Hello,

We supply handling units to builders of bagging and carton lines, who fit them at the end of their own machines. Many of their customers still stack pallets by hand. We need a floor-mounted four-axis palletizing robot arm, 200 a year.

It must carry 120 kg, gripper included, out to 2,400 mm from its vertical axis. The load has to stay level within 1 degree wherever the arm stands. Pallets stand all round it, so it must turn a full half turn either way from the front. We want at least 90 degrees a second at the base and the arm, 250 at the gripper, and positions that repeat within 0.5 mm. If the power fails, the arm must hold its load.

The line builders give it a steel plinth 800 mm square, and their lifting gear takes 1,200 kg. The halls are dusty, so we ask for IP54. Our control cabinet stands beside the arm and takes 11 kVA from a three-phase 400 V supply. The grippers fit a flange to ISO 9409-1-125-6-M10, and need 6 bar air and a 24 V signal cable at the wrist.

The arm without its cabinet should cost us no more than 16,000 euros. A jobbing machine works will build it. It can spend 100,000 euros on tooling for the whole arm, and two fitters with one hoist put each arm together.

Please tell us plainly where a target is tight or can't be met.

Regards

**Design reasoning**

**What 120 kg at 2,400 mm does to the floor**

The payload weighs 1.18 kN and puts 2.8 kN m on the base at full reach. With the arm's own weight I expect about 8 kN m. The whole weight then acts some 0.7 m ahead of the axis, well outside a foot that fits the plinth, so anchors must hold the arm down. The foot is 686 mm square, with eight M20 anchors and two dowels.

Three more cases matter: all axes starting together, an arm that sinks onto its stops, and the base turning into its end stop.

**Keeping the forearm's motor off the elbow**

The shoulder stands 260 mm ahead of the base axis, and the gripper's axis 255 mm beyond the wrist. The lower arm is 950 mm long and the forearm 1,025. With the elbow opened to 146 degrees they span 1,889 mm, so the reach is 2,404 mm. At 145 degrees it would fall 1 mm short.

The simple layout puts a motor and reducer on the elbow. They weigh about 82 kg, and the shoulder would also hold the forearm's moment: about 6 kN m in all. At 104 degrees a second that is 11 kW, the whole supply.

I put both motors at the shoulder, on opposite sides. The far one turns the lower arm. The near one turns a 400 mm crank, whose link moves the forearm's tail. The first motor now feels forearm and load as a weight at the elbow. I allow 320 kg there and 130 kg for the lower arm. At 85 degrees of lean this gives 320 × 9.81 × 0.946 + 130 × 9.81 × 0.47 = 3.6 kN m. The crank's motor holds about 2.1 kN m. Neither needs a balancer.

With the arm 45 degrees back and the elbow closed, the crank stands 63 degrees off square to its link, so its lever shrinks to 182 mm and the link carries about 11 kN. The link bows 111 mm to the rear to pass the shoulder. In its 78 by 50 mm I-section that makes about 38 MPa at rest.

**A level load without a fifth motor**

A motor at the wrist could level the gripper. It would weigh only some 19 kg with its reducer, but it adds a servo and a reducer to a tight price. Two more parallelograms do the job with castings and pins. A rear link runs from the turret to a triangle on the elbow, and a front link from there to the wrist. They weigh more, about 50 kg, and the mass limit allows it.

Their weak place is the arm leaning 45 degrees back. The rear link's lever is then only 300 × sin 17° = 88 mm, and this link is bowed too. I estimate 0.6 degrees of tilt there. With the forearm raised 20 degrees as well, the front link's lever is only 97 mm, and the tilt in that pose has still to be worked out.

**Four drives from two sizes of motor**

Base, lower arm and crank each have the same 5.5 kW motor of 35 N m. At the shoulder, 35 × 144 × 0.8 gives 4.0 kN m, and the cycloidal reducers are rated 4.9. The brakes hold 72 × 144 = 10.4 kN m.

The base has a hollow reducer, whose own bearings take 20 kN m of tilt. A spur stage of 29 to 111 teeth puts the motor 175 mm off the axis and leaves the middle free for cables. Arm and load have an inertia of about 1,450 kg m². The 7.8 kN m peak brings them to full speed in about a third of a second. The gripper has a 2 kW motor and a 57 to 1 reducer.

**A stop that gives way at half a turn**

Two fixed pegs would cost about 13 degrees, and the base would stop near 173 either way. So the peg under the turret pushes a second peg on a lever, which swings 26 degrees to each side. The drive's peak makes 7.8 / 0.277 = 28 kN. About 30 mm from its root, this bends a 32 mm peg to 260 MPa, which normalised C45 bears. In a crash at full speed both pegs bend and are renewed. I prefer that to a broken base.

**Iron bodies for 200 arms a year**

Welded bodies need hours of fitting and welding on each arm. Permanent moulds of this size would break the tooling budget. Aluminium would be lighter, but it has less than half the stiffness of iron and costs more. All large bodies are therefore ductile iron, cast in sand and milled.

This asks for draft, even walls and cores that can be held. The lower arm has 14 mm walls and one core, carried by its fork and its openings. Where the hub's slot opens this box, the walls grow to about 28 mm. The forearm has 10 mm walls. The far cheek of the turret carries the lower arm, so its web is 41 mm thick against 21 on the near side.

**Nine pivots without play**

Plain bushes would be cheaper, but their play would reach the gripper through several links. Each pivot gets two taper roller bearings, set with preload. All but the elbow use an 80 mm housing bore. Pins and shafts are 42CrMo4, turned and ground. The spacer between two bearings is ground to its own pair; the wrist has shim rings instead. Bores that must be in line are finished from one side or honed in one holding.

**Cables that twist, and a hose that loops**

The harness rises through an 88 mm tube in the base. It lies in a loop below, so that about 1.15 m of cable shares the half turn. The wrist's cables and its air line run in one hose up the lower arm. At the elbow the hose swings free outside, in a loop 950 mm long. A path through the pivot would be neater, but the elbow shaft and its bearings fill it. The loop is exposed, and builders must keep guards clear of it.

**Two fitters, one hoist**

The base takes its reducer, and the turret is lowered onto it over two pins. The lower arm is hoisted in and screwed on through the near cheek's open bore. Then the crank comes in from behind. The shoulder motors follow early, because their brakes hold the arm for the rest of the work. Forearm, drive link, base motor, wrist and levelling links come next, and the connector box last. Whether two fitters manage this with one hoist is to be tried on the first arm. Pivots are greased from outside, and reamed holes take pins for zeroing the arm.

**Check against the brief**

- Payload 120 kg: to be tested. Motors, reducers and brakes hold it at full reach; for the castings I estimate 170 MPa at the turret's column feet when all axes start together. Such starts recur in every cycle, so fatigue must be calculated there before release, and the feet thickened if they fall short.
- Reach 2,400 mm: met but tight, 260 + 1,889 + 255 = 2,404 with the elbow at 146 degrees. A limit of 145 would give 2,399. The elbow's stop stands about 1.4 degrees beyond the limit.
- Level within 1 degree: to be tested, 0.6 estimated at the worst lean; with the forearm raised as well, the tilt has still to be worked out.
- Half a turn either way: met, 180 degrees. The lever moves its peg 80 × sin 26° = 35 mm aside, and the pegs need 32.
- Speeds: the gearing gives 100 at the base, 104 at the arm and 290 at the gripper, with every motor under 3,000 rpm. Holding them with full load is to be tested, for the base at full reach too. The arm misses 90 at full reach: the elbow then stands 1.4 degrees from its stop and could cross them in 0.01 s, before a brake closes, so the monitor named below must keep the arm slower there.
- Repeating within 0.5 mm: to be tested.
- Holding without power: met, 10.4 kN m of brake against 3.6.
- Plinth: met. The foot is 694 mm over its datum pads; the connector box and its sockets overhang the plinth's rear edge by about 100 mm.
- Mass: met, 1,020 kg against 1,200.
- IP54: to be tested. Every pivot has one or two lip seals, and the connector box has gaskets.
- 11 kVA at 400 V: to be tested on a real stacking cycle, since the motors' ratings add up to 18.5 kW. The base's start alone can peak at 7.8 × 1.75 = 13.6 kW. Either the buyer's cabinet bears such peaks, which is still to be asked, or the controller must soften the starts.
- Gripper flange, air and 24 V cable: met, with six M10 on a 125 mm circle, 10 bar fittings for the 6 bar air and a 12-pole socket for 30 V.
- 16,000 euros and the tooling budget: not costed; both need quotes for castings, patterns and bought units before release. Sand castings, one large motor size and levelling by links serve them.

The shoulder stops catch an arm that creeps or sinks. From full speed, the drives and brakes must stop it. A drive can itself fail, and nothing separate from the drives yet halts the arm in time: this need is missed. Before release the arm must get a safety-rated monitor of position and speed, separate from the drives, which cuts the shoulder motors and drops their brakes in time to halt the arm short of its stops. Each encoder now serves only its own drive, so where the monitor takes its position from has to be worked out. The braking angle at full load has to be worked out and tested, and will cost speed near the ends of the range. The model lacks both the monitor and the lower speeds near the ends of the range.

design.py (build123d, millimetres) builds the pieces and their assembly, and ends with product, the parts list, where each made piece names the folder of its shop programs. Part 1 of 5:

FILE: design.py
"""Four-axis palletizing robot, 120 kg at 2400 mm. The arm points to -x; the near side is -y."""

import math
from collections import defaultdict
from functools import cache
from typing import NamedTuple

from build123d import *


# ---- Axes ----
SHOULDER_X, SHOULDER_Z = -260, 745
ARM, FOREARM, CRANK = 950, 1025, 400
FRONT_LEVER, FRONT_ANGLE = 400, 146  # elbow to the triangle's front pin; wrist pivot to the wrist's lug
REAR_LEVER, REAR_ANGLE = 300, 28  # elbow to the triangle's rear pin; shoulder to the turret's lug
J4_X, J4_DROP = -255, 227  # the tool face from the wrist pivot
J1_RANGE, J2_RANGE, J3_RANGE, J4_RANGE = (-180, 180), (-45, 85), (-20, 120), (-360, 360)  # J2: forward is +; J3: down is +
ELBOW_RANGE, PAYLOAD = (-56, 63), 120  # J3 - J2; kg

# ---- Shop sizes ----
DRAFT, LEAD_IN, PRESS, SLIP, PILOT_PLAY = 1.5, 0.8, 0.04, 0.04, 0.12
DIAMOND = {8: (1.5, 5), 12: (2.5, 8)}  # a diamond pin clocks what a pilot centres: the width of its lands and of its relieved head
DOWEL_ROOT, DOWEL_POSITION = 20, 0.05  # a 12 mm pin's shank; the zone of a diamond pin's hole
RING_FIT, SEAL_FIT = 0.02, 0.25  # a ground seat in a bearing's ring: so much over if pressed (m5), under if it slides (g6); a lip seal's case in its bore
WASHER = {5: (5.3, 10, 1), 6: (6.4, 12, 1.6), 16: (17, 25, 3)}  # ISO 7089; the M16 is a hardened one for cap screws
PITCH = {3: 0.5, 4: 0.7, 5: 0.8, 6: 1, 8: 1.25, 10: 1.5, 12: 1.75, 16: 2, 20: 2.5}
CLEAR = {3: 3.4, 4: 4.5, 5: 5.5, 6: 6.6, 8: 9, 10: 11, 12: 13.5, 16: 17.5, 20: 22}
HEAD = {3: 5.5, 4: 7, 5: 8.5, 6: 10, 8: 13, 10: 16, 12: 18, 16: 24, 20: 30}  # ISO 4762
SINK = {4: 8, 5: 10, 6: 11, 8: 14.5, 10: 17.5, 12: 20, 16: 25}
POINT = 140  # the drills' point
UP, DOWN = (0, 0, 1), (0, 0, -1)
FORE, AFT, NEAR, FAR = (-1, 0, 0), (1, 0, 0), (0, -1, 0), (0, 1, 0)
PORT, PORT_PITCH, PORT_DEEP, PORT_WAY = 8, 1, 10, 5  # the thread of grease nipples and relief plugs; the narrow way behind it, where there is little room
SIDE = Rot(90, 0, 0)  # arms and links are drawn in side view, with z toward the near side from the robot's middle plane


def polar(r, angle, about=(0, 0)):
    return about[0] + r * math.cos(math.radians(angle)), about[1] + r * math.sin(math.radians(angle))


def ring(r, count, first=0, about=(0, 0)):
    return [polar(r, first + 360 * k / count, about) for k in range(count)]


def clusters(r, middles, count, step):
    return [polar(r, middle + step * (k - (count - 1) / 2)) for middle in middles for k in range(count)]


def level(points, z):
    return [(x, y, z) for x, y in points]


def upright(points, near):
    """Points of the side view, taken from the shoulder, on a plane so far to the near side."""
    return [(SHOULDER_X + x, -near, SHOULDER_Z + z) for x, z in points]


class Round(NamedTuple):
    """A boss that an outline runs round; a plain (x, y, radius) in an outline is a rounded corner."""
    x: float
    y: float
    r: float


class Holes(NamedTuple):
    """Like holes: drill, flat (flat bottom), tap, ream, seat (H7, with a lead-in), recess (milled) or groove."""
    kind: str
    d: float
    depth: float
    at: list
    way: tuple = DOWN
    through: bool = False
    fine: float = 0
    both: bool = False  # a lead-in at the far end too

    @property
    def pitch(self):
        return self.fine or PITCH[self.d]

    @property
    def drill(self):
        """Diameter and full depth of the drilled hole."""
        if self.kind == "tap":
            return round(round((self.d - self.pitch) * 10 + 0.01) / 10, 1), self.depth + 3 * self.pitch * (not self.through)
        if self.kind == "ream":
            return self.d - 0.3, self.depth + 2 * (not self.through)
        return self.d, self.depth


class Taper(NamedTuple):
    """A taper roller bearing to ISO 355."""
    name: str
    bore: float
    od: float
    width: float
    cone: float
    cup: float
    roller: float
    rollers: int
    lean: float
    grams: tuple


class Servo(NamedTuple):
    frame: float
    flange: float
    pilot: float
    circle: float
    screw: int
    shaft: float
    reach: float
    key: tuple  # width, height, length, depth in the shaft
    centre: int  # thread in the shaft's end
    body: float
    cover: tuple  # the brake's cover: diameter, end
    cap: tuple  # the encoder's cap: diameter, end
    fins: int  # in each of the cover's four banks

    @property
    def screws(self):
        return ring(self.circle / 2, 4, 45)


FRONT_PIN, REAR_PIN = polar(FRONT_LEVER, FRONT_ANGLE), polar(REAR_LEVER, REAR_ANGLE)
ORIGIN = (0, 0)

# ---- Bought units ----
LINK_BEARING = Taper("30208", 40, 80, 19.75, 18, 16, 9.4, 17, 12, (139, 281))
PIVOT_BEARING = Taper("32010", 50, 80, 20, 20, 15.5, 7, 24, 14, (125, 245))
ELBOW_BEARING = Taper("30214", 70, 125, 26.25, 24, 21, 12.9, 20, 14, (430, 830))
BORE = 80  # all pivots but the elbow
CUP_SEAT, ELBOW_CUP_SEAT = BORE - PRESS, ELBOW_BEARING.od - 1.5 * PRESS  # P7
CIRCLIP, CIRCLIP_GROOVE, CIRCLIP_SLOT = 2.5, 83.5, 2.65  # the groove is to DIN 472
CAGE_ROOM = 73  # the bore of all that bears on the back of an 80 mm cup: the cage stands out within it
BIG = Servo(180, 20, 114.3, 200, 12, 35, 79, (10, 8, 50, 5), 8, 203, (166, 294), (76, 336), 11)
SMALL = Servo(130, 12, 110, 145, 8, 22, 55, (6, 6, 32, 3.5), 6, 135, (112, 195), (60, 228), 0)
PLUG_THREADS = {"Motor plug": (28, 1.5), "Encoder plug": (23, 1)}  # neither goes on the other's socket
J1_REDUCER, J2_RATIO, J4_RATIO = 35.61, 144, 57
MODULE, PINION_TEETH, WHEEL_TEETH, BACKLASH = 2.5, 29, 111, 0.12
J1_MOTOR_ANGLE = 62
J1_MOTOR = polar(MODULE * (PINION_TEETH + WHEEL_TEETH) / 2, J1_MOTOR_ANGLE)

# ---- Base ----
FOOT, FOOT_CORNER, FOOT_PAD, FOOT_RELIEF, FOOT_WEB, FOOT_TOP = 686, 75, 172, 6, 31, 36
DATUM_PAD, DATUM_PROUD = 150, 4
ANCHORS = [(sx * a, sy * b) for a, b in ((232, 310), (310, 232)) for sx in (-1, 1) for sy in (-1, 1)]
FLOOR_DOWELS, ANCHOR_SPOT = [(-268, -268), (268, 268)], (38, 1.5)
NECK_R, BASE_TOP, PAN, BASE_ROOF, BASE_WALL = 234, 241, 198, 182, 16
CONE = [(0, 20, 0), (322, 20, 0), (322, 30, 0), (300, 44, 20), (235, 192, 70)]  # r, z, blend
BELL = [(0, -40, 0), (284, -40, 0), (282, 46, 30), (222, BASE_ROOF, 30), (0, BASE_ROOF, 0)]
BOX_END, BOX_TOP, BOX_HALF, BOX_WAIST, BOX_STEP = 453, 202, 222, 200, (295, 335)
LEVER_X, LEVER_SEAT, LEVER_ARM, LEVER_WIDE, LEVER_THICK, LEVER_SWING = 350, 208, 80, 52, 36, 26
LEVER_BUFFER, LEVER_BUFFER_AT = (30, 15, 10), (32, 16)  # diameter, height, stud; from the pivot and above the seat
LEVER_BLOCK_X, LEVER_BLOCK_OUT, LEVER_BLOCK_TOP = (290, 356), 105, 236
LEVER_OVERRUN, ANVIL_AT = 8, 58  # so many degrees into its buffer, the lever lands on the block's anvil, which begins so far from the pivot
LEVER_PIVOT, LEVER_ROOT, LEVER_COLLAR, LEVER_SINK = 32, 10, (42, 12), 6  # the lever turns on a bush, which an M20 screw clamps in the base
GAUGE_PIN, J1_GAUGE_Z = 8, (228, 208)  # the zeroing gauge of J1 is pinned and screwed to the neck
J1_PILOT, J1_PILOT_DEPTH, J1_CASE_R, J1_CASE_TOP, J1_POCKET_Z = 380, 14, 228, 300, 272
J1_CASE_SCREWS = ring(210, 16, 11.25)
TUBE_D, TUBE_BORE, TUBE_COLLAR = 100, 88, 106
BUSH_BORE, BUSH_D, BUSH_THICK, BUSH_SLIT = 88, 92, 20, 1.2  # its bore shuts the slits, and so it grips the cables
BOX_WALL, PARTITION_Z, BASE_EARTH = 310, 100, (80, 150)  # a partition shuts off the connector box
LOOP_R, LOOP_BEND, LOOP_Z = 90, 105, 65  # the harness lies in a loop in the bell: its turn, its bend up into the tube, its height
DRAIN_Z = PAN + 9
PLATE_Z, PLATE_HIGH, PLATE = 104, 192, 5
GASKET, HATCH_GASKET = 2.5, 1.5  # foam, squeezed by a third, down to the washers that lie in it
PLATE_GAP, HATCH_GAP = WASHER[6][2], WASHER[5][2]
SOCKET_GASKET, SOCKET_GAP = 1.25, 1  # rubber, squeezed by a fifth
BONDED_SEAL = {3: (3.6, 7.5, 1), 6: (6.7, 11, 1), 20: (20.7, 28, 1.5)}  # under each head over a clear hole into the box
PLATE_SCREWS = [(y, z) for y in (-208, -92, 0, 92, 208) for z in (-87, 87)]
SOCKETS, SOCKET_CUT, SOCKET_SCREWS = [(-135, 0), (-50, 0)], (36, 112), [(x, y) for x in (-16, 16) for y in (-65, 65)]  # size 24B
HATCH_AT, HATCH, HATCH_CUT, HATCH_SHEET = (115, 0), (140, 130), (106, 96), 2
HATCH_SCREWS = [(x, y) for x in (-61, 61) for y in (-56, 56)]
AIR_INLET, AIR_THREAD, AIR_PITCH = (12, -45), 13.157, 1.337  # G1/4
BOARD, BOARD_THICK, STANDOFF = (90, 80), 1.6, 10
BOARD_SCREWS = [(x, y) for x in (-40, 40) for y in (-35, 35)]
BOARD_PLUG, CELL_ROWS, HOLDER_PEGS = (0, -32), (22, 2), [(-23.25, 6), (23.25, -6)]  # two AA holders

# ---- Turret ----
DECK_R, DECK_BOTTOM, DECK_RIM, DECK_STEP_R, DECK_TOP = 256, 303, 368, 224, 385
J1_FACE, J1_OUTPUT_D, DECK_CHANNEL = 308, 370, (194, 242, 354)
DECK_SCREWS, DECK_SPOT = clusters(166, (-70, -4, 158, 202), 4, 11), (26, 2)
DECK_PIN_ANGLE, DECK_DOWEL_PLAY = 105, 0.6  # the diamond pin clocks the turret; the round dowel only guides it down
DECK_DOWEL, DECK_PIN, DECK_DOWEL_PROUD = polar(166, -37), polar(166, DECK_PIN_ANGLE), 30  # they take the turret before the wheel's bearing does
DECK_POSTS, DECK_POST_TURN = [(-180, 80), (-180, -80)], 37  # for the clips of the shoulder motors' cables
DECK_PLUG = polar(118, -37)  # it vents the gear room at the first fill
GEAR_ROOM_R, GEAR_ROOM_TOP, GEAR_Z, GEAR_WIDE = 147, 357, 326, 25
WHEEL_SCREWS, WHEEL_HUB, WHEEL_BORE, WHEEL_BEARING, WHEEL_BALL = ring(89, 6), 120 + RING_FIT, 106, (120, 150, 16), 8  # 61824
WHEEL_BEARING_Z, WHEEL_RING = PAN + 15, (153.6, 4.6)  # the lower bearing stands on a snap ring, which carries the wheel: its groove and width
PEDESTAL_R, PEDESTAL_PLATE, PEDESTAL_TOP, PINION_ROOM, PINION_HUB = 62, 26, 481, 86, 80
PINION_BEARING, PINION_BEARING_Z, SNAP_RING = (PINION_HUB, 95, 25), 380, (97.6, 3.4)  # NK80/25; its snap ring's groove and width
PEDESTAL_PORT, PEDESTAL_BOSS = (J1_MOTOR[0], J1_MOTOR[1] + 95, 457), 28  # J1 is greased just under the pinion's seal; the grease passes needles, gears and reducer, and leaves at the base's drain
PEG_X, PEG_D, PEG_LONG, PEG_ROOT = -277, 32, 42, LEVER_THICK
J1_ZERO_X = -251  # the gauge's pin goes up into the deck here
LIFT_PADS, LIFT_PAD, LIFT_PAD_Z, LIFT_PAD_OUT = (-117, 117), 58, 337, 278
GUIDE_D, GUIDE_THICK, GUIDE_COLLAR, GUIDE_SCREWS = 178, 8, 108, ring(82, 3, 20)
BRACKET_X, BRACKET_SHEET, BRACKET_WIDE, BRACKET_FOOT, BRACKET_HIGH, BRACKET_SCREWS = 92, 4, 80, 46, 84, [(124, -22), (124, 22)]
BRACKET_TIES, BRACKET_TIE = [(y, z) for y in (-24, 0, 24) for z in (52, 70)], 8
CHEEK_R, CHEEK_OUT, CHEEK_RING, CHEEK_IN, CHEEK_THICK_IN, CHEEK_FLOOR = 192, 226, 236, 165, 142, 200
CHEEK_BOTTOM, CHEEK_TOE, CHEEK_BACK, NEAR_SWEEP = -390, -366, 216, 30  # from the shoulder; each cheek's back sweeps out into a toe in the deck
FAR_SWEEP, CHEEK_FLARE = 60, 42  # on the inside, both cheeks flare into the deck
NEAR_TOE, FAR_TOE = ([(CHEEK_BACK + r + 14, CHEEK_BOTTOM, 11), (CHEEK_BACK + r + 14, CHEEK_TOE, 11), (CHEEK_BACK, CHEEK_TOE, r)] for r in (NEAR_SWEEP, FAR_SWEEP))
CHEEK_FRONT = [Round(0, 0, CHEEK_R), (-110, CHEEK_BOTTOM, 110)]
NEAR_CHEEK = [*CHEEK_FRONT, *NEAR_TOE, (CHEEK_BACK, -120, 330), Round(*REAR_PIN, 54), (128, 166, 190)]
FAR_CHEEK = [*CHEEK_FRONT, *FAR_TOE, (CHEEK_BACK, -150, 200)]
CHEEK_PANEL, PANEL_DEPTH = [(-112, -182, 26), (-72, -352, 62), (170, -352, 36), (170, -130, 20), (70, -186, 150)], 5
CHEEK_POCKET = [(-146, -112, 12), (-80, -344, 40), (120, -344, 32), (120, -154, 10), (-23, -220, 170)]
COLUMN_X, COLUMN_Y, COLUMN_Z = (140, 188), (168, 202), (-400, -130)  # behind its pocket each cheek is a box column, cored from the deck's channel up to a window
COLUMN_CORE = [(COLUMN_X[0], COLUMN_Z[0], 12), (COLUMN_X[1], COLUMN_Z[0], 12), (COLUMN_X[1], COLUMN_Z[1], 12), (COLUMN_X[0], COLUMN_Z[1], 12)]
COLUMN_WINDOW = [(COLUMN_X[0], -165, 12), (COLUMN_X[1], -165, 12), (COLUMN_X[1], -80, 10), (COLUMN_X[0], -126, 12)]
CHEEK_HOLE_AT, CHEEK_HOLE = (35, -313), (100, 62)
CHEEK_RIB_Z, CHEEK_RIB, FAR_FLOOR = -245, 22, 180  # the far cheek carries the whole arm
LIP_Z, LIP_X, LIP_R = 440, -335, 70
STOP_LUG_ANGLE, STOP_GAP = 26, 1  # the hub stops' buffers meet their ledges so many degrees beyond the range
NEAR_LEDGES, FAR_LEDGES = ((90 - STOP_LUG_ANGLE - STOP_GAP + low, 90 + STOP_LUG_ANGLE + STOP_GAP + high) for low, high in (J3_RANGE, J2_RANGE))
NEAR_LEDGE_Z, LUG_SWEEP, CHEEK_COLLAR = 598, 226, 167
LEDGE_R, LEDGE_LONG = 204, 52  # each ledge is a lug that reaches in under the stop block
NEAR_LEDGE_IN, FAR_LEDGE_IN = (132, 121), (110, 110)  # rear and front; the crank goes in past the near rear one, and turns past both
LEDGE_NOSE, STOP_STROKE = (160, 170), 3  # when the buffer has given so much, the stop lug lands on the ledge's nose, between these radii
RV_FLANGE_D, RV_BODY_D, RV_SEAT, RV_FLANGE, RV_FACE, RV_BACK = 325, 284, 188, 30, 140, 246
RV_SCREWS = ring(152, 16, 11.25)
HUB_SCREWS, HUB_DOWEL, HUB_DOWEL_PROUD, HUB_PILOT = clusters(100, (60, 180, 300), 5, 17), polar(100, 0), 20, 8
TURRET_LUG, LUG_THICK, LUG_RELIEF = 229, 50, (CHEEK_R - 8, -22, 135)  # room for the crank, and for the driver of the deck's screws: outside this radius, above this angle, behind this x

# ---- Motor disc, from its face on the reducer ----
DISC_D, DISC_RIM, DISC_DOME_R, DISC_DOME, DISC_PAD, DISC_TOP = 336, 18, 130, 44, 188, 79
DISC_PILOT, DISC_ROOM_R, DISC_ROOM = 6, 119, 32
DISC_PLUGS = [(0, 109), (0, -109)]
INPUT_HUB, INPUT_SEAL = 50, (50, 72, 8)

# ---- Lower arm, from the shoulder ----
ARM_HUB_R, ARM_HALF, ARM_RELIEF, ARM_FORK, ARM_WALL, ARM_EDGE = 143, 100, 58, 135, 14, 16
ARM_SIDE = [Round(0, 0, ARM_HUB_R), (46, 170, 80), (58, 300, 900), (72, 700, 900), Round(-6, ARM, 84), (-ARM_HUB_R, 620, 1500)]
ARM_RAMP, ARM_FLARE = (150, 300), 645  # heights between which the near face makes way for the crank; where the fork starts to widen
ARM_GAP, ARM_GAP_TOP, EAR_BOSS_R, EAR_OUT = 80, 108, 72, 163
FORK_FLOOR = [(-170, 510, 0), (-32, 822, 30), (28, 822, 30), (110, 638, 0)]
ARM_FLANGE_R, ARM_FLANGE_IN, ARM_ACCESS_R = 135, -108, 116
ARM_ROOT_WALL, ARM_ROOT = 28, (210, 350)  # the slot opens the box at the hub, so the walls are thicker there, and thin out between these heights
ARM_THROAT = (20, 160, 100)  # the hollow's rear corner above the hub
HUB_SLOT, HUB_SLOT_ANGLES = (-68, 36), (138, 335)
FLOOR_SLOT_DOWN = 73  # from the floor's upper corner
ARM_OUTLET, ARM_OUTLET_TURN = (-10, 470), 75  # the hose leaves through the far wall
HOSE_LEAN, HOSE_CROSSES, HOSE_HELD, HOSE_PAD = 30, 7, 105, (14, 18)  # its angle to the wall, which it crosses so deep; from there to its clip, whose post stands on a sloping pad
HOSE_SLOT, LINER_FLANGE, LINER_DEEP, LINER_PLAY = (110, 56), (126, 90, 3), 15, 1  # in the far walls of lower arm and forearm
LINER_SCREWS = [(0, -37), (0, 37)]
ARM_STOPS = [(-1, 24, 335, 26), (1, 32, 195, 50)]  # side, angle from the arm, distance from the elbow, height of the pad
ELBOW_SCREWS, ELBOW_PLUGS = ring(50, 6, 0, (0, ARM)), [polar(66, a, (0, ARM)) for a in (205, 270)]  # flush plugs close the holes for the zeroing gauge, outside the triangle's hub
STOP_BLOCK, STOP_BLOCK_SCREWS = (50, 30, 22), [(-13, 0), (13, 0)]
STOP_SHOE, SHOE_SINK = 8, 4  # each block is a urethane buffer, bonded to a steel shoe
STOP_LUG_IN, STOP_LUG_OUT, STOP_LUG_SEAT, STOP_LUG_THICK, STOP_PAD_AT = 168, 207, 110, 50, (0, 185)
STOP_LUG_SCREWS, STOP_LUG_HEEL = [(-24, 188), (24, 188)], LEDGE_NOSE[0] - 2
STOP_DOWEL, STOP_DOWEL_AT = (16, 40), (0, 180)  # it takes the blow, and lies shut in between hub and lug
STOP_DOWEL_SEAT = (STOP_DOWEL[0], STOP_DOWEL[1] / 2 + 0.2)

# ---- Crank, from the shoulder ----
CRANK_HUB_R, CRANK_BACK, CRANK_FACE_R = 150, 84, 135
FORK_BOSS_R, FORK_NEAR, FORK_GAP, FORK_FAR = 58, 118, (-2, 66), -50
CRANK_SIDE = [Round(0, -8, CRANK_HUB_R + 10), Round(CRANK, 0, FORK_BOSS_R), (300, 36, 200), (176, 6, 24)]
CRANK_BEAM = [(200, -106, 20), Round(CRANK, 0, FORK_BOSS_R), (300, 36, 200), (200, 12, 20)]
CRANK_EAR, CRANK_PAD = [(-110, 90, 10), (110, 90, 10), (58, 208, 24), (-58, 208, 24)], (80, 40)
CRANK_POCKET, CRANK_THROAT = [(218, -80, 10), (270, -70, 10), (270, 8, 10), (218, -4, 10)], 290
FORK_HEAD, FORK_HEAD_THICK, FORK_SHANK, FORK_NUT_ROOM = 96, 12, 50, (66, 18)
FORK_SCREWS, FORK_JACKS = ring(38, 4), ring(39, 2, 135)

# ---- Forearm, from the elbow ----
FOREARM_HALF, FOREARM_WALL, FOREARM_ROOM, FOREARM_EDGE = 75, 10, 58, 10
FOREARM_SIDE = [Round(-FOREARM, 0, 52), (-340, 4, 1500), (310, -2, 60), Round(CRANK, 0, FORK_BOSS_R), (102, 207, 520), (-1040, 61, 40)]
FOREARM_JOG, FOREARM_CORE_X, TAIL_THROAT, NOSE_THROAT, NOSE_GAP = (190, 300), (-960, 308), 322, -940, 38
FOREARM_PANEL, FOREARM_PANEL_DEPTH = [(-945, -28, 16), (-288, 22, 54), (-288, 134, 54), (-945, 56, 16)], 7
WINDOW_AT, WINDOW, WINDOW_TILT = (-518, 56), (116, 46), 6
ELBOW_HUB_R, ELBOW_HUB, ELBOW_CONE, ELBOW_SEAL = 80, 77, 66, (80, 125, 10)
ELBOW_PORT = 63.5  # grease goes in between one seal and its cup, passes both bearings, and leaves at the other seal
BELLY_SLOT_X, BELLY_PAD = -150, (90, 26)  # the slot carries the core; the pads back the belly where the stop blocks meet it
NOSE_BORES = (54, 52)  # near and far ear: the wrist shaft is pressed only over their own length
NOSE_BOSS = 77
ZERO_PIN_X = 68  # a pin through wrist and forearm finds the zero of J3
CLAMP_X, CLAMP_SEAT, CLAMP_SCREWS = -922, 79, [(0, -24), (0, 24)]

# ---- Levelling links and triangle ----
EYE_PORT = 18.5  # grease goes in beyond one bearing of an eye, and out beyond the other
BOSS_R, BOSS_LONG, BOSS_GAP, LINK_WEB, LINK_RIB, POCKET_CORNER = 53, 62, 2, 10, 40, 8
PIN_ROOT, PIN_COLLAR, PIN_THREAD, PIN_PITCH = 36, 50, 35, 1.5
WRIST_LUG, FRONT_LINK_LUG, TRIANGLE_LUG = ((face - LUG_THICK, face) for face in (133, 186, TURRET_LUG))
FRONT_BAR, FRONT_DEPTH, FRONT_POCKET, FRONT_POCKETS = (147, 177), 48, (186, 32), 4
REAR_BAR, REAR_FLANGE, REAR_WEB = (240, 272), 10, 12
REAR_EDGES, REAR_RIBS = ([(150, 270, 900)], [(30, 85, 80), (95, 280, 780)]), (318, 632)  # outer and inner edge of the lower half
DRIVE_BAR, DRIVE_FLANGE, DRIVE_BOSS_R = (7, 57), 11, 56
DRIVE_EDGES, DRIVE_RIBS = ([(150, 290, 1000)], [(8, 92, 70), (72, 300, 900)]), (330, 620)
TRIANGLE_BODY, TRIANGLE_HUB, TRIANGLE_HUB_R, TRIANGLE_FLANGE, TRIANGLE_WEB = (181, 225), (165, 255), 58, 9, 12
TRIANGLE_SIDE = [Round(0, 0, 54), (108, 96, 130), Round(*REAR_PIN, 50), (-45, 142, 520), Round(*FRONT_PIN, 51), (-78, 30, 90)]
TRIANGLE_RIBS, TRIANGLE_RIB, TRIANGLE_CUPS = (-162, 0, 125), 10, (195, 218)
TRIANGLE_PORTS = (320, 176.5), (190, 238)  # angle and height: in between the seal and the inner cup, out beyond the outer cup
CAP_D, CAP_THICK, CAP_SPIGOT, CAP_SCREWS = 110, 10, 8, ring(47, 4, 45)
LINK_CAP, WIDE_CAP, LINK_CAP_PROUD = 82, 90, 3
LINK_CAP_SPIGOT, LINK_CAP_ROOM, LINK_CAP_BOSS = 8, 72, 16

# ---- Wrist, from its pivot ----
CUP_R, CUP_WALL, CUP_BOTTOM, CUP_FLOOR, J4_SEAT = 115, 15, -85, -69, -66
WRIST_NECK_R, WRIST_NECK, J4_PILOT, J4_FLANGE_D, J4_FLANGE, J4_FACE = 95, -146, 156, 186, 21, -195
WRIST_EAR, WRIST_EAR_R, WRIST_CUP, WRIST_SHIM = (82, 122), 57, 113, (CAGE_ROOM, BORE - 0.4, 1)
WRIST_STRUT = [(-326, 30, 0), (-246, 104, 0), (-236, 166, 0), (-290, 222, 0), (-345, 222, 0), (-345, 150, 0)]  # under the lug the wall is filled in to the lug's back
WRIST_FLARE = [(J4_X, 0, 10), (-308, 80, 185), (-308, 80, 230)]  # the wall swells into the lug: centre of its curve, toward the near side, and height
WRIST_SIDE = [(-400, CUP_BOTTOM, 0), (-150, CUP_BOTTOM, 160), Round(0, 0, 55), (-130, 62, 260), (-290, 225, 0), (-400, 225, 0)]
WRIST_RIM = [(-140, 2, 0), (-20, 2, 110), (60, 88, 120), (88, 200, 0), (88, 300, 0), (-140, 300, 0)]  # seen from the front: toward the near side, up
WRIST_GUSSET = [(-150, 0, 0), (0, 0, 0), (-30, 44, 0), (-70, 14, 90)]
WRIST_WINDOW = [(-234, -2, 10), (-40, -2, 9), (-170, 46, 200), (-244, 96, 10)]
WRIST_RAMP = [(-225, CUP_BOTTOM, 0), (0, CUP_BOTTOM, 0), (0, -25, 0)]  # the floor rises into both ears and ties them against the bearings' thrust
FLOOR_END, FLOOR_CORNER = -90, 40  # the floor is cut back for the forearm's nose
WRIST_PLAQUE, WRIST_PLAQUE_AT = (146, 40), (-162, -45)
FLANGE_DOWEL_HALF = 10  # shank and head alike
J4_SCREWS, FLANGE_SCREWS, FLANGE_DOWEL = ring(86, 16, 11.25), clusters(52, range(60, 360, 60), 2, 25), polar(46, 0)
WRIST_PLUG_Z = -108
J4_HUB, J4_SEAL = 35, (35, 52, 7)
AIR_PORT, AIR_EAR = (-288, 100, 30), 14
USER_PORT, USER_THREAD, USER_SPOT = (-160, -36), (20, 1.5), 2  # the gripper's socket in the far wall
FLANGE_D, FLANGE_SPIGOT = 160, (60, 6)
TOOL_SCREWS, TOOL_DOWEL, TOOL_RECESS = ring(62.5, 6, 30), polar(62.5, 0), (80, 8)  # ISO 9409-1-125-6-M10
INNER_RECESS = (63, 14)  # for grippers with the smaller spigot
FLANGE_SUMP, FLANGE_DRAIN = (22, 19), (60, 23.5)  # the reducer drains into a sump, and out at the rim beside any gripper: diameter and depth, angle and height
ZERO_MARK, ZERO_FLAT, ZERO_Z, ZERO_SCREWS = (24, 16, 16), 77, 19, [(-6, 0), (6, 0)]
FLANGE_GROOVE = (14, 2, 1)  # height over the tool face, width, depth
HOSE, POWER_CABLE, SIGNAL_CABLE, AIR_TUBE = 28.5, 13, 9, 10
HARNESS = {"hose": (HOSE, -16, 0), "J1 power": (POWER_CABLE, 26, -9), "J1 signal": (SIGNAL_CABLE, 30, 12), "J2 power": (POWER_CABLE, -8, 31), "J2 signal": (SIGNAL_CABLE, 12, 32),
           "J3 power": (POWER_CABLE, -8, -31), "J3 signal": (SIGNAL_CABLE, 12, -32)}  # diameter, and place in the tube
CLAMP, CLAMP_LEG, CLAMP_EYE = (42, 68, 14), 12, -46
CLIP_BAND, CLIP_TAB, CLIP_THICK, CLIP_POST, SHORT_POST, LEAD_BUNDLE = 3, 10, 2, 60, 30, 22
CLIP_SCREW = HOSE / 2 + CLIP_TAB  # from the hose
LEAD_CLIP_AT = (-135, CUP_R - CUP_WALL / 2, 9)  # a pad on the far wall's rim


# ---- Features that many pieces share ----
def outline(knots):
    """A face from corners (x, y, radius) and bosses, taken anticlockwise."""
    runs = []
    for a, b in zip(knots, [*knots[1:], knots[0]]):
        ra, rb = (k.r if isinstance(k, Round) else 0 for k in (a, b))
        span = Vector(b[0] - a[0], b[1] - a[1])
        way = span.normalized().rotate(Axis.Z, math.degrees(math.asin((ra - rb) / span.length)))
        out = Vector(way.Y, -way.X)
        runs.append([Vector(a[0], a[1]) + out * ra, Vector(b[0], b[1]) + out * rb, way])
    arcs = []
    for k, knot in enumerate(knots):
        before, after = runs[k - 1], runs[k]
        if not isinstance(knot, Round):
            cut = knot[2] * math.tan(math.radians(before[2].get_angle(after[2])) / 2)
            before[1], after[0] = before[1] - before[2] * cut, after[0] + after[2] * cut
        arcs.append([Edge.make_tangent_arc(before[1], before[2], after[0])] if knot[2] else [])
    return Face(Wire([edge for arc, run in zip(arcs, runs) for edge in (*arc, Edge.make_line(run[0], run[1]))]))


def disc(r, at=ORIGIN):
    return Face(Wire.make_circle(r, Plane((*at, 0))))


def oblong(wide, high, corner, at=ORIGIN, turn=0):
    corners = [(sx * wide / 2, sy * high / 2, min(corner, min(wide, high) / 2 - 0.5)) for sx, sy in ((-1, -1), (1, -1), (1, 1), (-1, 1))]
    return Pos(*at) * Rot(0, 0, turn) * outline(corners)


def sector(r, start, end):
    a, b, c = (Vector(*polar(r, angle)) for angle in (start, (start + end) / 2, end))
    return Face(Wire([Edge.make_line((0, 0), a), Edge.make_three_point_arc(a, b, c), Edge.make_line(c, (0, 0))]))


def inset(face, by):
    edges = face.outer_wire().offset_2d(-by).order_edges()
    return Face(Wire([Edge.make_line(e @ 0, e @ 1) if e.geom_type == GeomType.LINE else Edge.make_three_point_arc(e @ 0, e @ 0.5, e @ 1) for e in edges]))


def prism(face, start, end, edge=0, draft=0):
    """The face raised from z = start to end, narrowing by the draft, with the end's edge rounded."""
    with BuildPart() as part:
        extrude(face if face.normal_at().Z > 0 else -face, abs(end - start), taper=draft)
        if edge:
            fillet(part.faces().sort_by(Axis.Z)[-1].edges(), edge)
    solid = part.solid()
    return Pos(0, 0, start) * (solid if end > start else solid.mirror(Plane.XY))


def slab(face, low, high, parting, edge=0, draft=DRAFT):
    """Drafted both ways from the parting."""
    return prism(face, parting, high, edge, draft).fuse(prism(face, parting, low, edge, draft))


def turned(profile):
    """A solid of revolution about z from (r, z) or (r, z, blend)."""
    with BuildPart() as part:
        revolve(Plane.XZ * outline([(*p, 0)[:3] for p in profile]), Axis.Z)
    return part.part


def frame(at, way):
    """The place of a hole or screw that enters along way."""
    return Location(Plane(at, z_dir=-Vector(way)))


def cutters(*tables):
    """What the machining takes out for these holes."""
    out = []
    for holes in (h for table in tables for h in table):
        r, (drill, deep) = holes.d / 2, holes.drill
        profile = [(0, 0), (r + LEAD_IN, 0), (r, -LEAD_IN)] if holes.kind == "seat" else [(0, 0), (r, 0)]
        profile += [(r, LEAD_IN - holes.depth), (r + LEAD_IN, -holes.depth)] if holes.both else [(r, -holes.depth)]
        if holes.through or holes.kind in ("flat", "seat", "recess", "groove"):
            profile.append((0, -holes.depth))
        else:
            profile += [(drill / 2, -holes.depth), (drill / 2, -deep)] * (deep > holes.depth)
            profile.append((0, -deep - drill / 2 / math.tan(math.radians(POINT / 2))))
        shape = turned(profile)
        out.append([frame(at, holes.way) * shape for at in holes.at])
    return out


def machine(*tables):
    """Cuts these holes from the piece being built."""
    for group in cutters(*tables):
        add(group, mode=Mode.SUBTRACT)


def counterbored(size, at, sink, thick, way=DOWN):
    below = [tuple(Vector(p) + Vector(way) * sink) for p in at]
    return [Holes("flat", SINK[size], sink, at, way), Holes("drill", CLEAR[size], thick - sink, below, way, True)]


def bearing_eye(at, inner):
    """Bore and circlip groove of a link's boss."""
    return [Holes("seat", CUP_SEAT, BOSS_LONG, level([at], inner + BOSS_LONG), through=True, both=True),
            Holes("groove", CIRCLIP_GROOVE, CIRCLIP_SLOT, level([at], inner + (BOSS_LONG + CIRCLIP_SLOT) / 2))]


def pin_seat(at, way=DOWN):
    """The blind seat of a link pin, and the hole for its screw."""
    return [Holes("seat", LINK_BEARING.bore, PIN_ROOT + 1, [at], way), Holes("drill", CLEAR[12], LUG_THICK, [at], way, True)]


def grease_ways(centre, r, bore, *ports):
    """Radial ways (angle, z) through a boss into its bearings' room: the inlet, then the outlet."""
    return [Holes("tap", PORT, r - bore / 2 + 1, [(*polar(r, angle, centre), z)], (*polar(-1, angle), 0), True, PORT_PITCH) for angle, z in ports]


def narrow_ways(r, bore, *ports, d=PORT_WAY):
    """The same about the origin, where there is little room: first the short threads, then the narrow ways behind them."""
    ways = grease_ways(ORIGIN, r, bore, *ports)
    return [h._replace(depth=PORT_DEEP, through=False) for h in ways] + [h._replace(kind="drill", d=d, fine=0) for h in ways]


def eye_ways(at, inner, r, angle):
    return grease_ways(at, r + 1, BORE, *((angle, inner + BOSS_LONG / 2 + s * EYE_PORT) for s in (-1, 1)))


def holes_on(seat, kind, d, depth, points, through=False):
    """Holes square to a slanted seat, whose z points out of the piece."""
    return Holes(kind, d, depth, [tuple((seat * Pos(*p)).position) for p in points], tuple(-Plane(seat).z_dir), through)


def hollow_corners(part, where):
    """The inside corners of a casting that lie where this test says."""
    faces = defaultdict(list)
    for face in part.faces():
        for edge in face.edges():
            faces[edge].append(face)
    found = []
    for edge, pair in faces.items():
        spot = edge @ 0.5
        if len(pair) == 2 and where(spot):
            a, b = (face.normal_at(spot) for face in pair)
            if a.get_angle(b) > 12 and part.is_inside(spot + (a - b).normalized() * 0.3):
                found.append(edge)
    return found


def blend(builder, radius, where=lambda spot: True):
    fillet(hollow_corners(builder.part, where), radius)


# ---- Base ----
BASE_HOLES = [
    Holes("seat", J1_PILOT, J1_PILOT_DEPTH, [(0, 0, BASE_TOP)]),
    Holes("recess", TUBE_COLLAR + 14, 3, [(0, 0, PAN + 1)]),
    Holes("seat", TUBE_D, PAN - 2 - BASE_ROOF, [(0, 0, PAN - 2)], through=True),
    Holes("tap", 12, 26, level(J1_CASE_SCREWS, BASE_TOP)),
    Holes("seat", LEVER_PIVOT, LEVER_ROOT, [(LEVER_X, 0, LEVER_SEAT)]),
    Holes("tap", 20, 33, [(LEVER_X, 0, LEVER_SEAT - LEVER_ROOT)]),
    Holes("drill", 24, FOOT_TOP, level(ANCHORS, FOOT_TOP), through=True),  # M20 anchors
    Holes("flat", *ANCHOR_SPOT, level(ANCHORS, FOOT_TOP)),
    Holes("ream", 16, FOOT_TOP, level(FLOOR_DOWELS, FOOT_TOP), through=True),
    Holes("tap", 6, 14, [(BOX_END, y, PLATE_Z + z) for y, z in PLATE_SCREWS], FORE),
    Holes("tap", 6, 12, [(BOX_WALL, *BASE_EARTH)], FORE),
    Holes("ream", GAUGE_PIN, 14, [(-NECK_R - 1, 0, J1_GAUGE_Z[0])], AFT),
    Holes("tap", 8, 15, [(-NECK_R - 1, 0, J1_GAUGE_Z[1])], AFT),
    Holes("tap", 12, 14, [(0, NECK_R + 1, DRAIN_Z)], NEAR, fine=1.5),
    Holes("drill", 8, NECK_R - J1_PILOT / 2 + 12, [(0, NECK_R + 1, DRAIN_Z)], NEAR, True)]


def box_plan(end):
    half = [(100, -BOX_WAIST, 20), (BOX_STEP[0], -BOX_WAIST, 50), (BOX_STEP[1], -BOX_HALF, 50), (end, -BOX_HALF, 20)]
    return outline(half + [(x, -y, r) for x, y, r in reversed(half)])


def lever_block():
    """Its inner face is square to the lever's buffer at the end of the swing; the anvil before it takes the lever's flank beside the peg."""
    def beside(x, swing, out):
        """On the line that lies so far beside the swung lever, less the draft."""
        return x, (out - 0.3) / math.cos(math.radians(swing)) + (LEVER_X - x) * math.tan(math.radians(swing))

    (front, rear), anvil, buffer = LEVER_BLOCK_X, (LEVER_SWING + LEVER_OVERRUN, LEVER_WIDE / 2), (LEVER_SWING, LEVER_WIDE / 2 + LEVER_BUFFER[1])
    heel = polar(LEVER_WIDE / 2, 90 - anvil[0], polar(ANVIL_AT, 180 - anvil[0], (LEVER_X, 0)))[0]
    inner = [(*beside(front, *anvil), 8), (*beside(heel, *anvil), 7), (*beside(heel + 8, *buffer), 7), (*beside(rear, *buffer), 8)]
    return prism(outline([*inner, (rear, LEVER_BLOCK_OUT, 8), (front, LEVER_BLOCK_OUT, 8)]), BOX_TOP - 2, LEVER_BLOCK_TOP, 4, 2)


@cache
def base_body(stock=0):
    """The outside as it leaves the sand; it parts at the plate's underside."""
    half, gap = FOOT / 2, FOOT / 2 - FOOT_PAD
    side = [(-half, -half, FOOT_CORNER), (-DATUM_PAD / 2 - 5, -half, 6), (-DATUM_PAD / 2, -half - DATUM_PROUD, 6), (DATUM_PAD / 2, -half - DATUM_PROUD, 6), (DATUM_PAD / 2 + 5, -half, 6)]
    plan = outline([(*tuple(Vector(x, y).rotate(Axis.Z, 90 * k))[:2], r) for k in range(4) for x, y, r in side])
    with BuildPart() as cone:
        add(turned([*CONE, (NECK_R - stock / 40, BASE_TOP + stock), (0, BASE_TOP + stock)]))
        add(prism(box_plan(BOX_END + 60), FOOT_RELIEF, BOX_TOP, 8, 1))
        blend(cone, 14, lambda spot: spot.Z > 25)
    with BuildPart() as base:
        add(slab(plan, -stock, FOOT_TOP, FOOT_RELIEF, draft=2))
        for plane in (Plane.XZ, Plane.YZ):  # the plate is thinner between its corner pads
            with BuildSketch(plane):
                Polygon((-gap + 4, FOOT_WEB), (gap - 4, FOOT_WEB), (gap + 4, FOOT_WEB + 10), (-gap - 4, FOOT_WEB + 10), align=None)
                Polygon((-gap, FOOT_RELIEF), (-gap - 4, -FOOT_RELIEF), (gap + 4, -FOOT_RELIEF), (gap, FOOT_RELIEF), align=None)
            extrude(amount=FOOT, both=True, mode=Mode.SUBTRACT)
        add(cone.part)
        split(bisect_by=Plane.YZ.offset(BOX_END + stock), keep=Keep.BOTTOM)
        add([lever_block(), lever_block().mirror(Plane.XZ)])
        add(prism(disc(LEVER_WIDE / 2 + 4, (LEVER_X, 0)), BOX_TOP - 2, LEVER_SEAT + stock, draft=5))
        blend(base, 5, lambda spot: abs(spot.Z - BOX_TOP) < 0.1 and spot.X > NECK_R + 40)
        add(prism(disc(J1_PILOT / 2 - 3), BASE_TOP + 6, PAN, 8, 3), mode=Mode.SUBTRACT)  # the reducer's grease pan
    return base.part


@cache
def base_room():
    """One core: the bell and the box, joined through the partition's hole, with its prints below and behind."""
    with BuildPart() as room:
        add(turned(BELL))
        add(prism(inset(box_plan(BOX_END + 60), BASE_WALL + 3), FOOT_RELIEF + 20, BASE_ROOF, draft=0.5) - prism(disc(215), 0, BASE_TOP))
        add(Plane.YZ * prism(oblong(FOOT, FOOT, 0) - disc(BUSH_BORE / 2, (0, PARTITION_Z)), BOX_WALL - BUSH_THICK, BOX_WALL), mode=Mode.SUBTRACT)
        add(prism(disc(27, (LEVER_X, 0)), BASE_ROOF + 1, BASE_ROOF - 33, 4, 5), mode=Mode.SUBTRACT)  # the lever's screw ends blind in this boss
    return room.part


def make_base():
    with BuildPart() as base:
        add(base_body())
        add(base_room(), mode=Mode.SUBTRACT)
        machine(BASE_HOLES)
    return base.part


# ---- Turret ----
AT_SHOULDER = Pos(SHOULDER_X, 0, SHOULDER_Z) * SIDE
PEDESTAL_SCREWS = [(J1_MOTOR[0] + x, J1_MOTOR[1] + y) for x, y in BIG.screws]
SNAP_RING_Z = PINION_BEARING_Z + PINION_BEARING[2]
PINION_SEAT_Z = (PEDESTAL_TOP - 17, SNAP_RING_Z + 8)  # the relief under the seal, the mouth of the bearing's seat
TURRET_HOLES = [
    Holes("seat", J1_OUTPUT_D, J1_FACE - DECK_BOTTOM, [(0, 0, DECK_BOTTOM)], UP),
    Holes("seat", WHEEL_BEARING[1] + SLIP, WHEEL_BEARING[2] + 0.5, [(0, 0, GEAR_ROOM_TOP)], UP),  # this ring floats
    Holes("ream", 12, DECK_DOWEL_PROUD + 2, level([DECK_PIN], J1_FACE), UP),
    Holes("drill", 12 + DECK_DOWEL_PLAY, DECK_DOWEL_PROUD + 2, level([DECK_DOWEL], J1_FACE), UP),
    Holes("seat", PEG_D, PEG_ROOT, [(PEG_X, 0, DECK_BOTTOM)], UP),
    Holes("ream", GAUGE_PIN, 14, [(J1_ZERO_X, 0, DECK_BOTTOM)], UP),
    Holes("seat", TUBE_D + 20, DECK_TOP - GEAR_ROOM_TOP - WHEEL_BEARING[2] - 0.5, [(0, 0, GEAR_ROOM_TOP + WHEEL_BEARING[2] + 0.5)], UP, True, both=True),
    Holes("drill", CLEAR[16], DECK_TOP - J1_FACE, level(DECK_SCREWS, J1_FACE), UP, True),
    Holes("flat", *DECK_SPOT, level(DECK_SCREWS, DECK_TOP)),
    Holes("tap", 6, 13, level(DECK_POSTS, DECK_TOP)),
    Holes("tap", 5, 11, level(GUIDE_SCREWS, DECK_TOP)),
    Holes("tap", 8, 15, level(BRACKET_SCREWS, DECK_TOP)),
    Holes("flat", 20, 1.5, level([DECK_PLUG], DECK_TOP)),
    Holes("tap", 12, DECK_TOP - 1.5 - GEAR_ROOM_TOP, level([DECK_PLUG], DECK_TOP - 1.5), through=True, fine=1.5),
    Holes("seat", BIG.pilot, 5, level([J1_MOTOR], PEDESTAL_TOP)),
    Holes("seat", PINION_HUB + 20, 12, level([J1_MOTOR], PEDESTAL_TOP - 5)),
    Holes("recess", PINION_BEARING[1] + 2, PINION_SEAT_Z[0] - PINION_SEAT_Z[1], level([J1_MOTOR], PINION_SEAT_Z[0])),
    Holes("seat", PINION_BEARING[1] - RING_FIT, PINION_SEAT_Z[1] - PINION_BEARING_Z, level([J1_MOTOR], PINION_SEAT_Z[1])),
    Holes("groove", SNAP_RING[0], CIRCLIP_SLOT, level([J1_MOTOR], SNAP_RING_Z + CIRCLIP_SLOT)),
    Holes("tap", 12, PEDESTAL_PLATE, level(PEDESTAL_SCREWS, PEDESTAL_TOP), through=True),
    Holes("ream", GAUGE_PIN, CHEEK_RING - CHEEK_IN, upright([STOP_DOWEL_AT], -CHEEK_RING), NEAR, True),  # a pin through it into the stop lug finds the zero of J2
    Holes("flat", 20, 1.5, [(PEDESTAL_PORT[0], PEDESTAL_PORT[1] + 1.5, PEDESTAL_PORT[2])], NEAR),
    Holes("tap", 12, 13, [PEDESTAL_PORT], NEAR, fine=1.5),
    Holes("drill", 8, PEDESTAL_PORT[1] - J1_MOTOR[1] - PINION_BEARING[1] / 2, [PEDESTAL_PORT], NEAR, True),
    *pin_seat(upright([REAR_PIN], TURRET_LUG)[0], FAR)]
for s, way in ((1, FAR), (-1, NEAR)):
    TURRET_HOLES += [
        Holes("recess", DISC_D + 2, CHEEK_RING - RV_SEAT, upright([ORIGIN], s * CHEEK_RING), way),
        Holes("seat", RV_BODY_D, RV_SEAT - CHEEK_THICK_IN, upright([ORIGIN], s * RV_SEAT), way, True),
        Holes("tap", 12, RV_SEAT - CHEEK_THICK_IN, upright(RV_SCREWS, s * RV_SEAT), way, True),
        Holes("tap", 16, 28, [(x, -s * LIFT_PAD_OUT, LIFT_PAD_Z) for x in LIFT_PADS], way)]


def trough(half, floor, corner, start, end):
    """The room between the cheeks, from x = start to end."""
    section = outline([(-half, floor, corner), (half, floor, corner), (half, 2 * SHOULDER_Z, 0), (-half, 2 * SHOULDER_Z, 0)])
    return Plane.YZ * prism(section, start, end)


def deck_channel():
    """It lightens the deck's rim, and leaves a wall round the pinion."""
    inner, outer, top = DECK_CHANNEL
    return turned([(inner, DECK_BOTTOM - 10), (outer, DECK_BOTTOM - 10), (outer, top, 10), (inner, top, 10)]) - prism(disc(PEDESTAL_R + 10, J1_MOTOR), DECK_BOTTOM - 20, DECK_TOP)

def ledge(angle, way):
    """The outline of a ledge whose face lies at this angle, and looks anticlockwise (1, at the rear) or clockwise (-1, at the front, where it ends flush with the cheek)."""
    (heel, foot), high = LEDGE_NOSE, STOP_BLOCK[2] - STOP_STROKE
    knots = [(heel, -LEDGE_LONG, 4), (LEDGE_R - 22, -LEDGE_LONG, 4), (LEDGE_R, -12, 30), (LEDGE_R, 0, 1), (foot, 0, 1.5), (foot, high, 1), (heel, high, 1)]
    face = Rot(0, 0, angle) * outline([(x, way * y, r) for x, y, r in knots][::way])
    return face if way > 0 else (face & outline(FAR_CHEEK)).face()


@cache
def turret_casting(stock=0):
    deck = turned([(0, DECK_BOTTOM - stock), (DECK_R, DECK_BOTTOM - stock), (DECK_R, DECK_RIM, 6), (DECK_STEP_R, DECK_RIM, 5), (DECK_STEP_R - 4, DECK_TOP, 7), (0, DECK_TOP)])
    with BuildPart() as cheeks:
        add(AT_SHOULDER * prism(outline(NEAR_CHEEK), 0, CHEEK_OUT, 10))
        add(AT_SHOULDER * prism(outline(FAR_CHEEK), 0, -CHEEK_OUT, 10))
        add(deck)
        blend(cheeks, 5, lambda spot: spot.Z < DECK_TOP + 1)
        add(trough(CHEEK_THICK_IN, LIP_Z, LIP_R, -600, LIP_X), mode=Mode.SUBTRACT)
        add(trough(CHEEK_THICK_IN, DECK_TOP - 4, CHEEK_FLARE, LIP_X, 200) - deck, mode=Mode.SUBTRACT)
        for s, ledges, floor in ((1, NEAR_LEDGES, CHEEK_FLOOR), (-1, FAR_LEDGES, FAR_FLOOR)):
            inner = (s * (CHEEK_THICK_IN - 1), s * CHEEK_IN)
            add(AT_SHOULDER * prism(sector(LUG_SWEEP, *ledges), *inner), mode=Mode.SUBTRACT)
            add(AT_SHOULDER * prism(disc(CHEEK_COLLAR), *inner), mode=Mode.SUBTRACT)
            add(AT_SHOULDER * prism(outline(CHEEK_POCKET), s * 100, s * floor, 8), mode=Mode.SUBTRACT)
            add(AT_SHOULDER * prism(oblong(CHEEK_HOLE[0] + 24, CHEEK_HOLE[1] + 24, 50, CHEEK_HOLE_AT), s * (floor + 2), s * CHEEK_IN, 5))
            add(AT_SHOULDER * prism(outline(CHEEK_PANEL), s * (CHEEK_OUT + 1), s * (CHEEK_OUT - PANEL_DEPTH), 4), mode=Mode.SUBTRACT)
            add(AT_SHOULDER * prism(oblong(*CHEEK_HOLE, 50, CHEEK_HOLE_AT), s * 150, s * CHEEK_RING), mode=Mode.SUBTRACT)
            add(AT_SHOULDER * prism(disc(CHEEK_R - 1), s * (CHEEK_OUT - 12), s * CHEEK_RING, 8))
        add(AT_SHOULDER * prism(oblong(200, 200, 0, (-150, NEAR_LEDGE_Z - SHOULDER_Z + 100)), CHEEK_THICK_IN - 1, CHEEK_IN), mode=Mode.SUBTRACT)
        add(AT_SHOULDER * prism(sector(CRANK, NEAR_LEDGES[0], 120), CHEEK_THICK_IN - 1, CHEEK_IN), mode=Mode.SUBTRACT)
        r, angle, x = LUG_RELIEF
        relief = outline([(*polar(x, angle), 0), (*polar(CRANK, angle), 0), (CRANK, CRANK, 0), (x, CRANK, 0), (x, 0, 0)]) - disc(r)
        add(AT_SHOULDER * prism(relief, CHEEK_THICK_IN - 1, TURRET_LUG - LUG_THICK), mode=Mode.SUBTRACT)
        add(AT_SHOULDER * prism(oblong(330, CHEEK_RIB, 0, (45, CHEEK_RIB_Z)), -FAR_FLOOR - 2, -CHEEK_THICK_IN - 4, 3))
        for s in (1, -1):
            add(AT_SHOULDER * slab(outline(COLUMN_CORE), s * COLUMN_Y[0], s * COLUMN_Y[1], s * sum(COLUMN_Y) / 2, 10, 0), mode=Mode.SUBTRACT)
            add(AT_SHOULDER * prism(outline(COLUMN_WINDOW), s * 100, s * CHEEK_FLOOR, 8), mode=Mode.SUBTRACT)
        for s, ledges, reaches in ((1, NEAR_LEDGES, NEAR_LEDGE_IN), (-1, FAR_LEDGES, FAR_LEDGE_IN)):
            add([AT_SHOULDER * prism(ledge(angle, way), s * (CHEEK_FLOOR + 2), s * inner) for angle, way, inner in zip(ledges, (1, -1), reaches)])
        add(AT_SHOULDER * prism(disc(BOSS_R - 2, REAR_PIN), CHEEK_OUT - 12, TURRET_LUG + stock))
    with BuildPart() as turret:
        add(prism(oblong(90, 60, 30, (PEG_X + 15, 0)), DECK_BOTTOM - stock, DECK_RIM - 4))
        add(cheeks.part)
        for x in LIFT_PADS:  # for the lifting brackets
            add(SIDE * slab(oblong(LIFT_PAD, LIFT_PAD, 4, (x, LIFT_PAD_Z)), -LIFT_PAD_OUT, LIFT_PAD_OUT, 0, 3, 0))
        blend(turret, 3, lambda spot: abs(spot.Y) > CHEEK_FLOOR and spot.X > 0 and spot.Z < DECK_RIM)
        add(Pos(*J1_MOTOR) * turned([(0, DECK_RIM - 2), (PEDESTAL_R, DECK_RIM - 2), (PEDESTAL_R, PEDESTAL_TOP - PEDESTAL_PLATE, 10), (PEDESTAL_R + 12, PEDESTAL_TOP - PEDESTAL_PLATE), (PEDESTAL_R + 12, PEDESTAL_TOP - 2), (0, PEDESTAL_TOP - 2)]))
        add(prism(oblong(BIG.frame + 8, BIG.frame + 8, 22, J1_MOTOR), PEDESTAL_TOP + stock, PEDESTAL_TOP - PEDESTAL_PLATE, 4))
        add(frame(PEDESTAL_PORT, NEAR) * prism(disc(PEDESTAL_BOSS / 2), -50, 1.5, 2))
        add(prism(disc(GEAR_ROOM_R), DECK_BOTTOM - 10, GEAR_ROOM_TOP, 4), mode=Mode.SUBTRACT)
        add(deck_channel(), mode=Mode.SUBTRACT)
        add(prism(disc(PINION_ROOM / 2, J1_MOTOR), PEDESTAL_TOP + 10, GEAR_Z - 5, 3), mode=Mode.SUBTRACT)
    return turret.part


def make_turret():
    with BuildPart() as turret:
        add(turret_casting())
        machine(TURRET_HOLES)
    return turret.part


# ---- Motor disc ----
DISC_HOLES = [
    Holes("seat", RV_BODY_D, DISC_PILOT, [(0, 0, 0)], UP),
    Holes("seat", BIG.pilot, 5, [(0, 0, DISC_TOP)]),
    Holes("seat", INPUT_SEAL[1], 14, [(0, 0, DISC_TOP - 5)]),
    Holes("drill", CLEAR[12], DISC_RIM, level(RV_SCREWS, DISC_RIM), through=True),
    Holes("tap", 12, 24, level(BIG.screws, DISC_TOP)),
    Holes("flat", 22, 3, level(DISC_PLUGS, DISC_DOME + 1.5)),
    Holes("tap", 12, DISC_DOME - DISC_ROOM + 4, level(DISC_PLUGS, DISC_DOME - 1.5), through=True, fine=1.5)]


@cache
def motor_disc_casting(stock=0):
    r = DISC_D / 2 + stock
    with BuildPart() as cover:
        add(turned([(0, -stock), (r + stock / 3, -stock), (r, DISC_RIM + stock), (DISC_DOME_R + 2, DISC_RIM + stock), (DISC_DOME_R + 2, DISC_RIM + 4), (DISC_DOME_R, DISC_DOME, 7), (0, DISC_DOME)]))
        add(prism(oblong(DISC_PAD, DISC_PAD, 26), DISC_DOME - 10, DISC_TOP + stock, draft=DRAFT))
        blend(cover, 4, lambda spot: spot.Z > DISC_DOME - 12)
        add(turned([(0, -5), (DISC_ROOM_R + 1, -5), (DISC_ROOM_R - 1, DISC_ROOM, 4), (72, DISC_ROOM, 6), (68, DISC_TOP - 24, 8), (32, DISC_TOP - 24), (31, DISC_TOP + 5), (0, DISC_TOP + 5)]), mode=Mode.SUBTRACT)
    return cover.part


def make_motor_disc():
    with BuildPart() as cover:
        add(motor_disc_casting())
        machine(DISC_HOLES)
    return cover.part


# ---- Lower arm ----
def arm_stop(side, angle, distance, _):
    """The seat of a stop block that the forearm meets; z points out of the seat."""
    way = 270 + side * angle
    out = Vector(*polar(1, way + side * 90))
    return Location(Plane(Vector(*polar(distance, way, (0, ARM))) - out * STOP_BLOCK[2], x_dir=UP, z_dir=out))


def stop_pad(stop):
    return arm_stop(*stop) * prism(oblong(STOP_BLOCK[0] + 10, STOP_BLOCK[1] + 8, 5), -stop[3], 0)


def block_holes(seat):
    return holes_on(seat, "tap", 8, 15, STOP_BLOCK_SCREWS)


def far_slot(at, half, turn):
    """A hose slot in a far wall; z points out of the wall, and x toward the elbow."""
    return Location(Plane((*at, -half), x_dir=(*polar(1, turn), 0), z_dir=DOWN))


def hose_way(slot, along):
    """So far out along the hose, which runs straight through this slot and its clip."""
    return slot * Pos(0, 0, -HOSE_CROSSES) * Rot(0, -HOSE_LEAN, 0) * Pos(along, 0)


def post_seat(slot):
    return hose_way(slot, HOSE_HELD) * Pos(0, -CLIP_SCREW, -HOSE / 2 - CLIP_BAND - SHORT_POST)


def post_pad(slot):
    seat = post_seat(slot)
    x, y, z = (slot.inverse() * seat).position
    return (slot * prism(oblong(*HOSE_PAD, 3, (x, y)), z + 6, -3, draft=-3)).split(Plane(seat), Keep.BOTTOM)


def hose_holes(slot, wall):
    return [holes_on(slot, "tap", 5, wall, LINER_SCREWS, True), holes_on(post_seat(slot), "tap", 6, wall + 12, [ORIGIN], True)]


FLOOR_FOOT, FLOOR_HEAD = (Vector(x, y) for x, y, _ in FORK_FLOOR[:2])
FLOOR_WAY = (FLOOR_HEAD - FLOOR_FOOT).normalized()
FLOOR_SLOT = Location(Plane(FLOOR_HEAD - FLOOR_WAY * FLOOR_SLOT_DOWN, x_dir=FLOOR_WAY, z_dir=FLOOR_WAY.rotate(Axis.Z, 90)))
ARM_SLOT = far_slot(ARM_OUTLET, ARM_HALF, ARM_OUTLET_TURN)
HUB_POST = (CLIP_SCREW, 0, ARM_FLANGE_IN)  # its clip holds the hose on the shoulder's axis
ARM_HOLES = [
    Holes("seat", BORE, HUB_PILOT, [(0, 0, -RV_FACE)], UP),
    Holes("ream", 12, 22, level([HUB_DOWEL], -RV_FACE), UP),
    *counterbored(16, level(HUB_SCREWS, ARM_FLANGE_IN), 12, RV_FACE + ARM_FLANGE_IN),
    Holes("tap", 12, 25, level(STOP_LUG_SCREWS, -STOP_LUG_SEAT), UP),
    Holes("seat", *STOP_DOWEL_SEAT, level([STOP_DOWEL_AT], -STOP_LUG_SEAT), UP),
    Holes("seat", BORE, EAR_OUT - ARM_GAP, [(0, ARM, EAR_OUT)], through=True),
    Holes("seat", BORE, EAR_OUT - ARM_GAP, [(0, ARM, -EAR_OUT)], UP, True),
    Holes("tap", 10, 22, level(ELBOW_SCREWS, -EAR_OUT), UP),
    Holes("tap", 8, 14, level(ELBOW_PLUGS, EAR_OUT), fine=1),
    *(block_holes(arm_stop(*stop)) for stop in ARM_STOPS),
    Holes("tap", 6, 13, [HUB_POST]),
    *hose_holes(ARM_SLOT, ARM_WALL)]


def seen_from_front(knots):
    """An outline of (height, offset to the near side), carried right through the lower arm."""
    return Plane.YZ * prism(outline(knots), -400, 400)


def seen_from_above(knots):
    """An outline of (x, offset to the near side), carried right through an arm that lies along x."""
    return Plane.XZ * prism(outline(knots), -400, 400)


def arm_front(wall=0):
    top, half, fork = ARM + 100, ARM_HALF - wall, ARM_FORK + 10 - wall
    return [(-200, -half, 0), (ARM_FLARE, -half, 900), (top, -fork, 0), (top, fork, 0), (ARM_FLARE, half, 900), (ARM_RAMP[1], half, 120), (ARM_RAMP[0], ARM_RELIEF - wall, 120), (-200, ARM_RELIEF - wall, 0)]


def side_edges(part, sides):
    """The edges between the rim of an outline and the two faces that close it."""
    faces = [f for f in part.faces() if abs(f.normal_at().Z) > sides]
    edges = [e for f in faces for e in f.edges()]
    return [e for e in set(edges) if edges.count(e) == 1]


@cache
def lower_arm_body(stock=0):
    with BuildPart() as arm:
        add(slab(inset(outline(ARM_SIDE), -1), -160, 160, 0, draft=1))
        add(seen_from_front(arm_front()), mode=Mode.INTERSECT)
        fillet(side_edges(arm.part, 0.7), ARM_EDGE)
        add(prism(disc(ARM_FLANGE_R + 1), 20 - ARM_HALF, -RV_FACE - stock, draft=1))
        add(prism(oblong(84, 50, 12, STOP_PAD_AT), 20 - ARM_HALF, -STOP_LUG_SEAT - stock, draft=3))
        for s in (-1, 1):
            add(prism(disc(EAR_BOSS_R + 5, (0, ARM)), s * (ARM_FORK - 22), s * (EAR_OUT + stock), draft=2))
        blend(arm, 6)
        add(prism(oblong(28, 110, 4, (0, ARM - 104)), ARM_HALF, ARM_FORK + 4, 2, 3))
        blend(arm, 4, lambda spot: spot.Z > ARM_HALF and abs(spot.X) < 22)
        add([*(stop_pad(stop) for stop in ARM_STOPS), post_pad(ARM_SLOT)])
    return arm.part
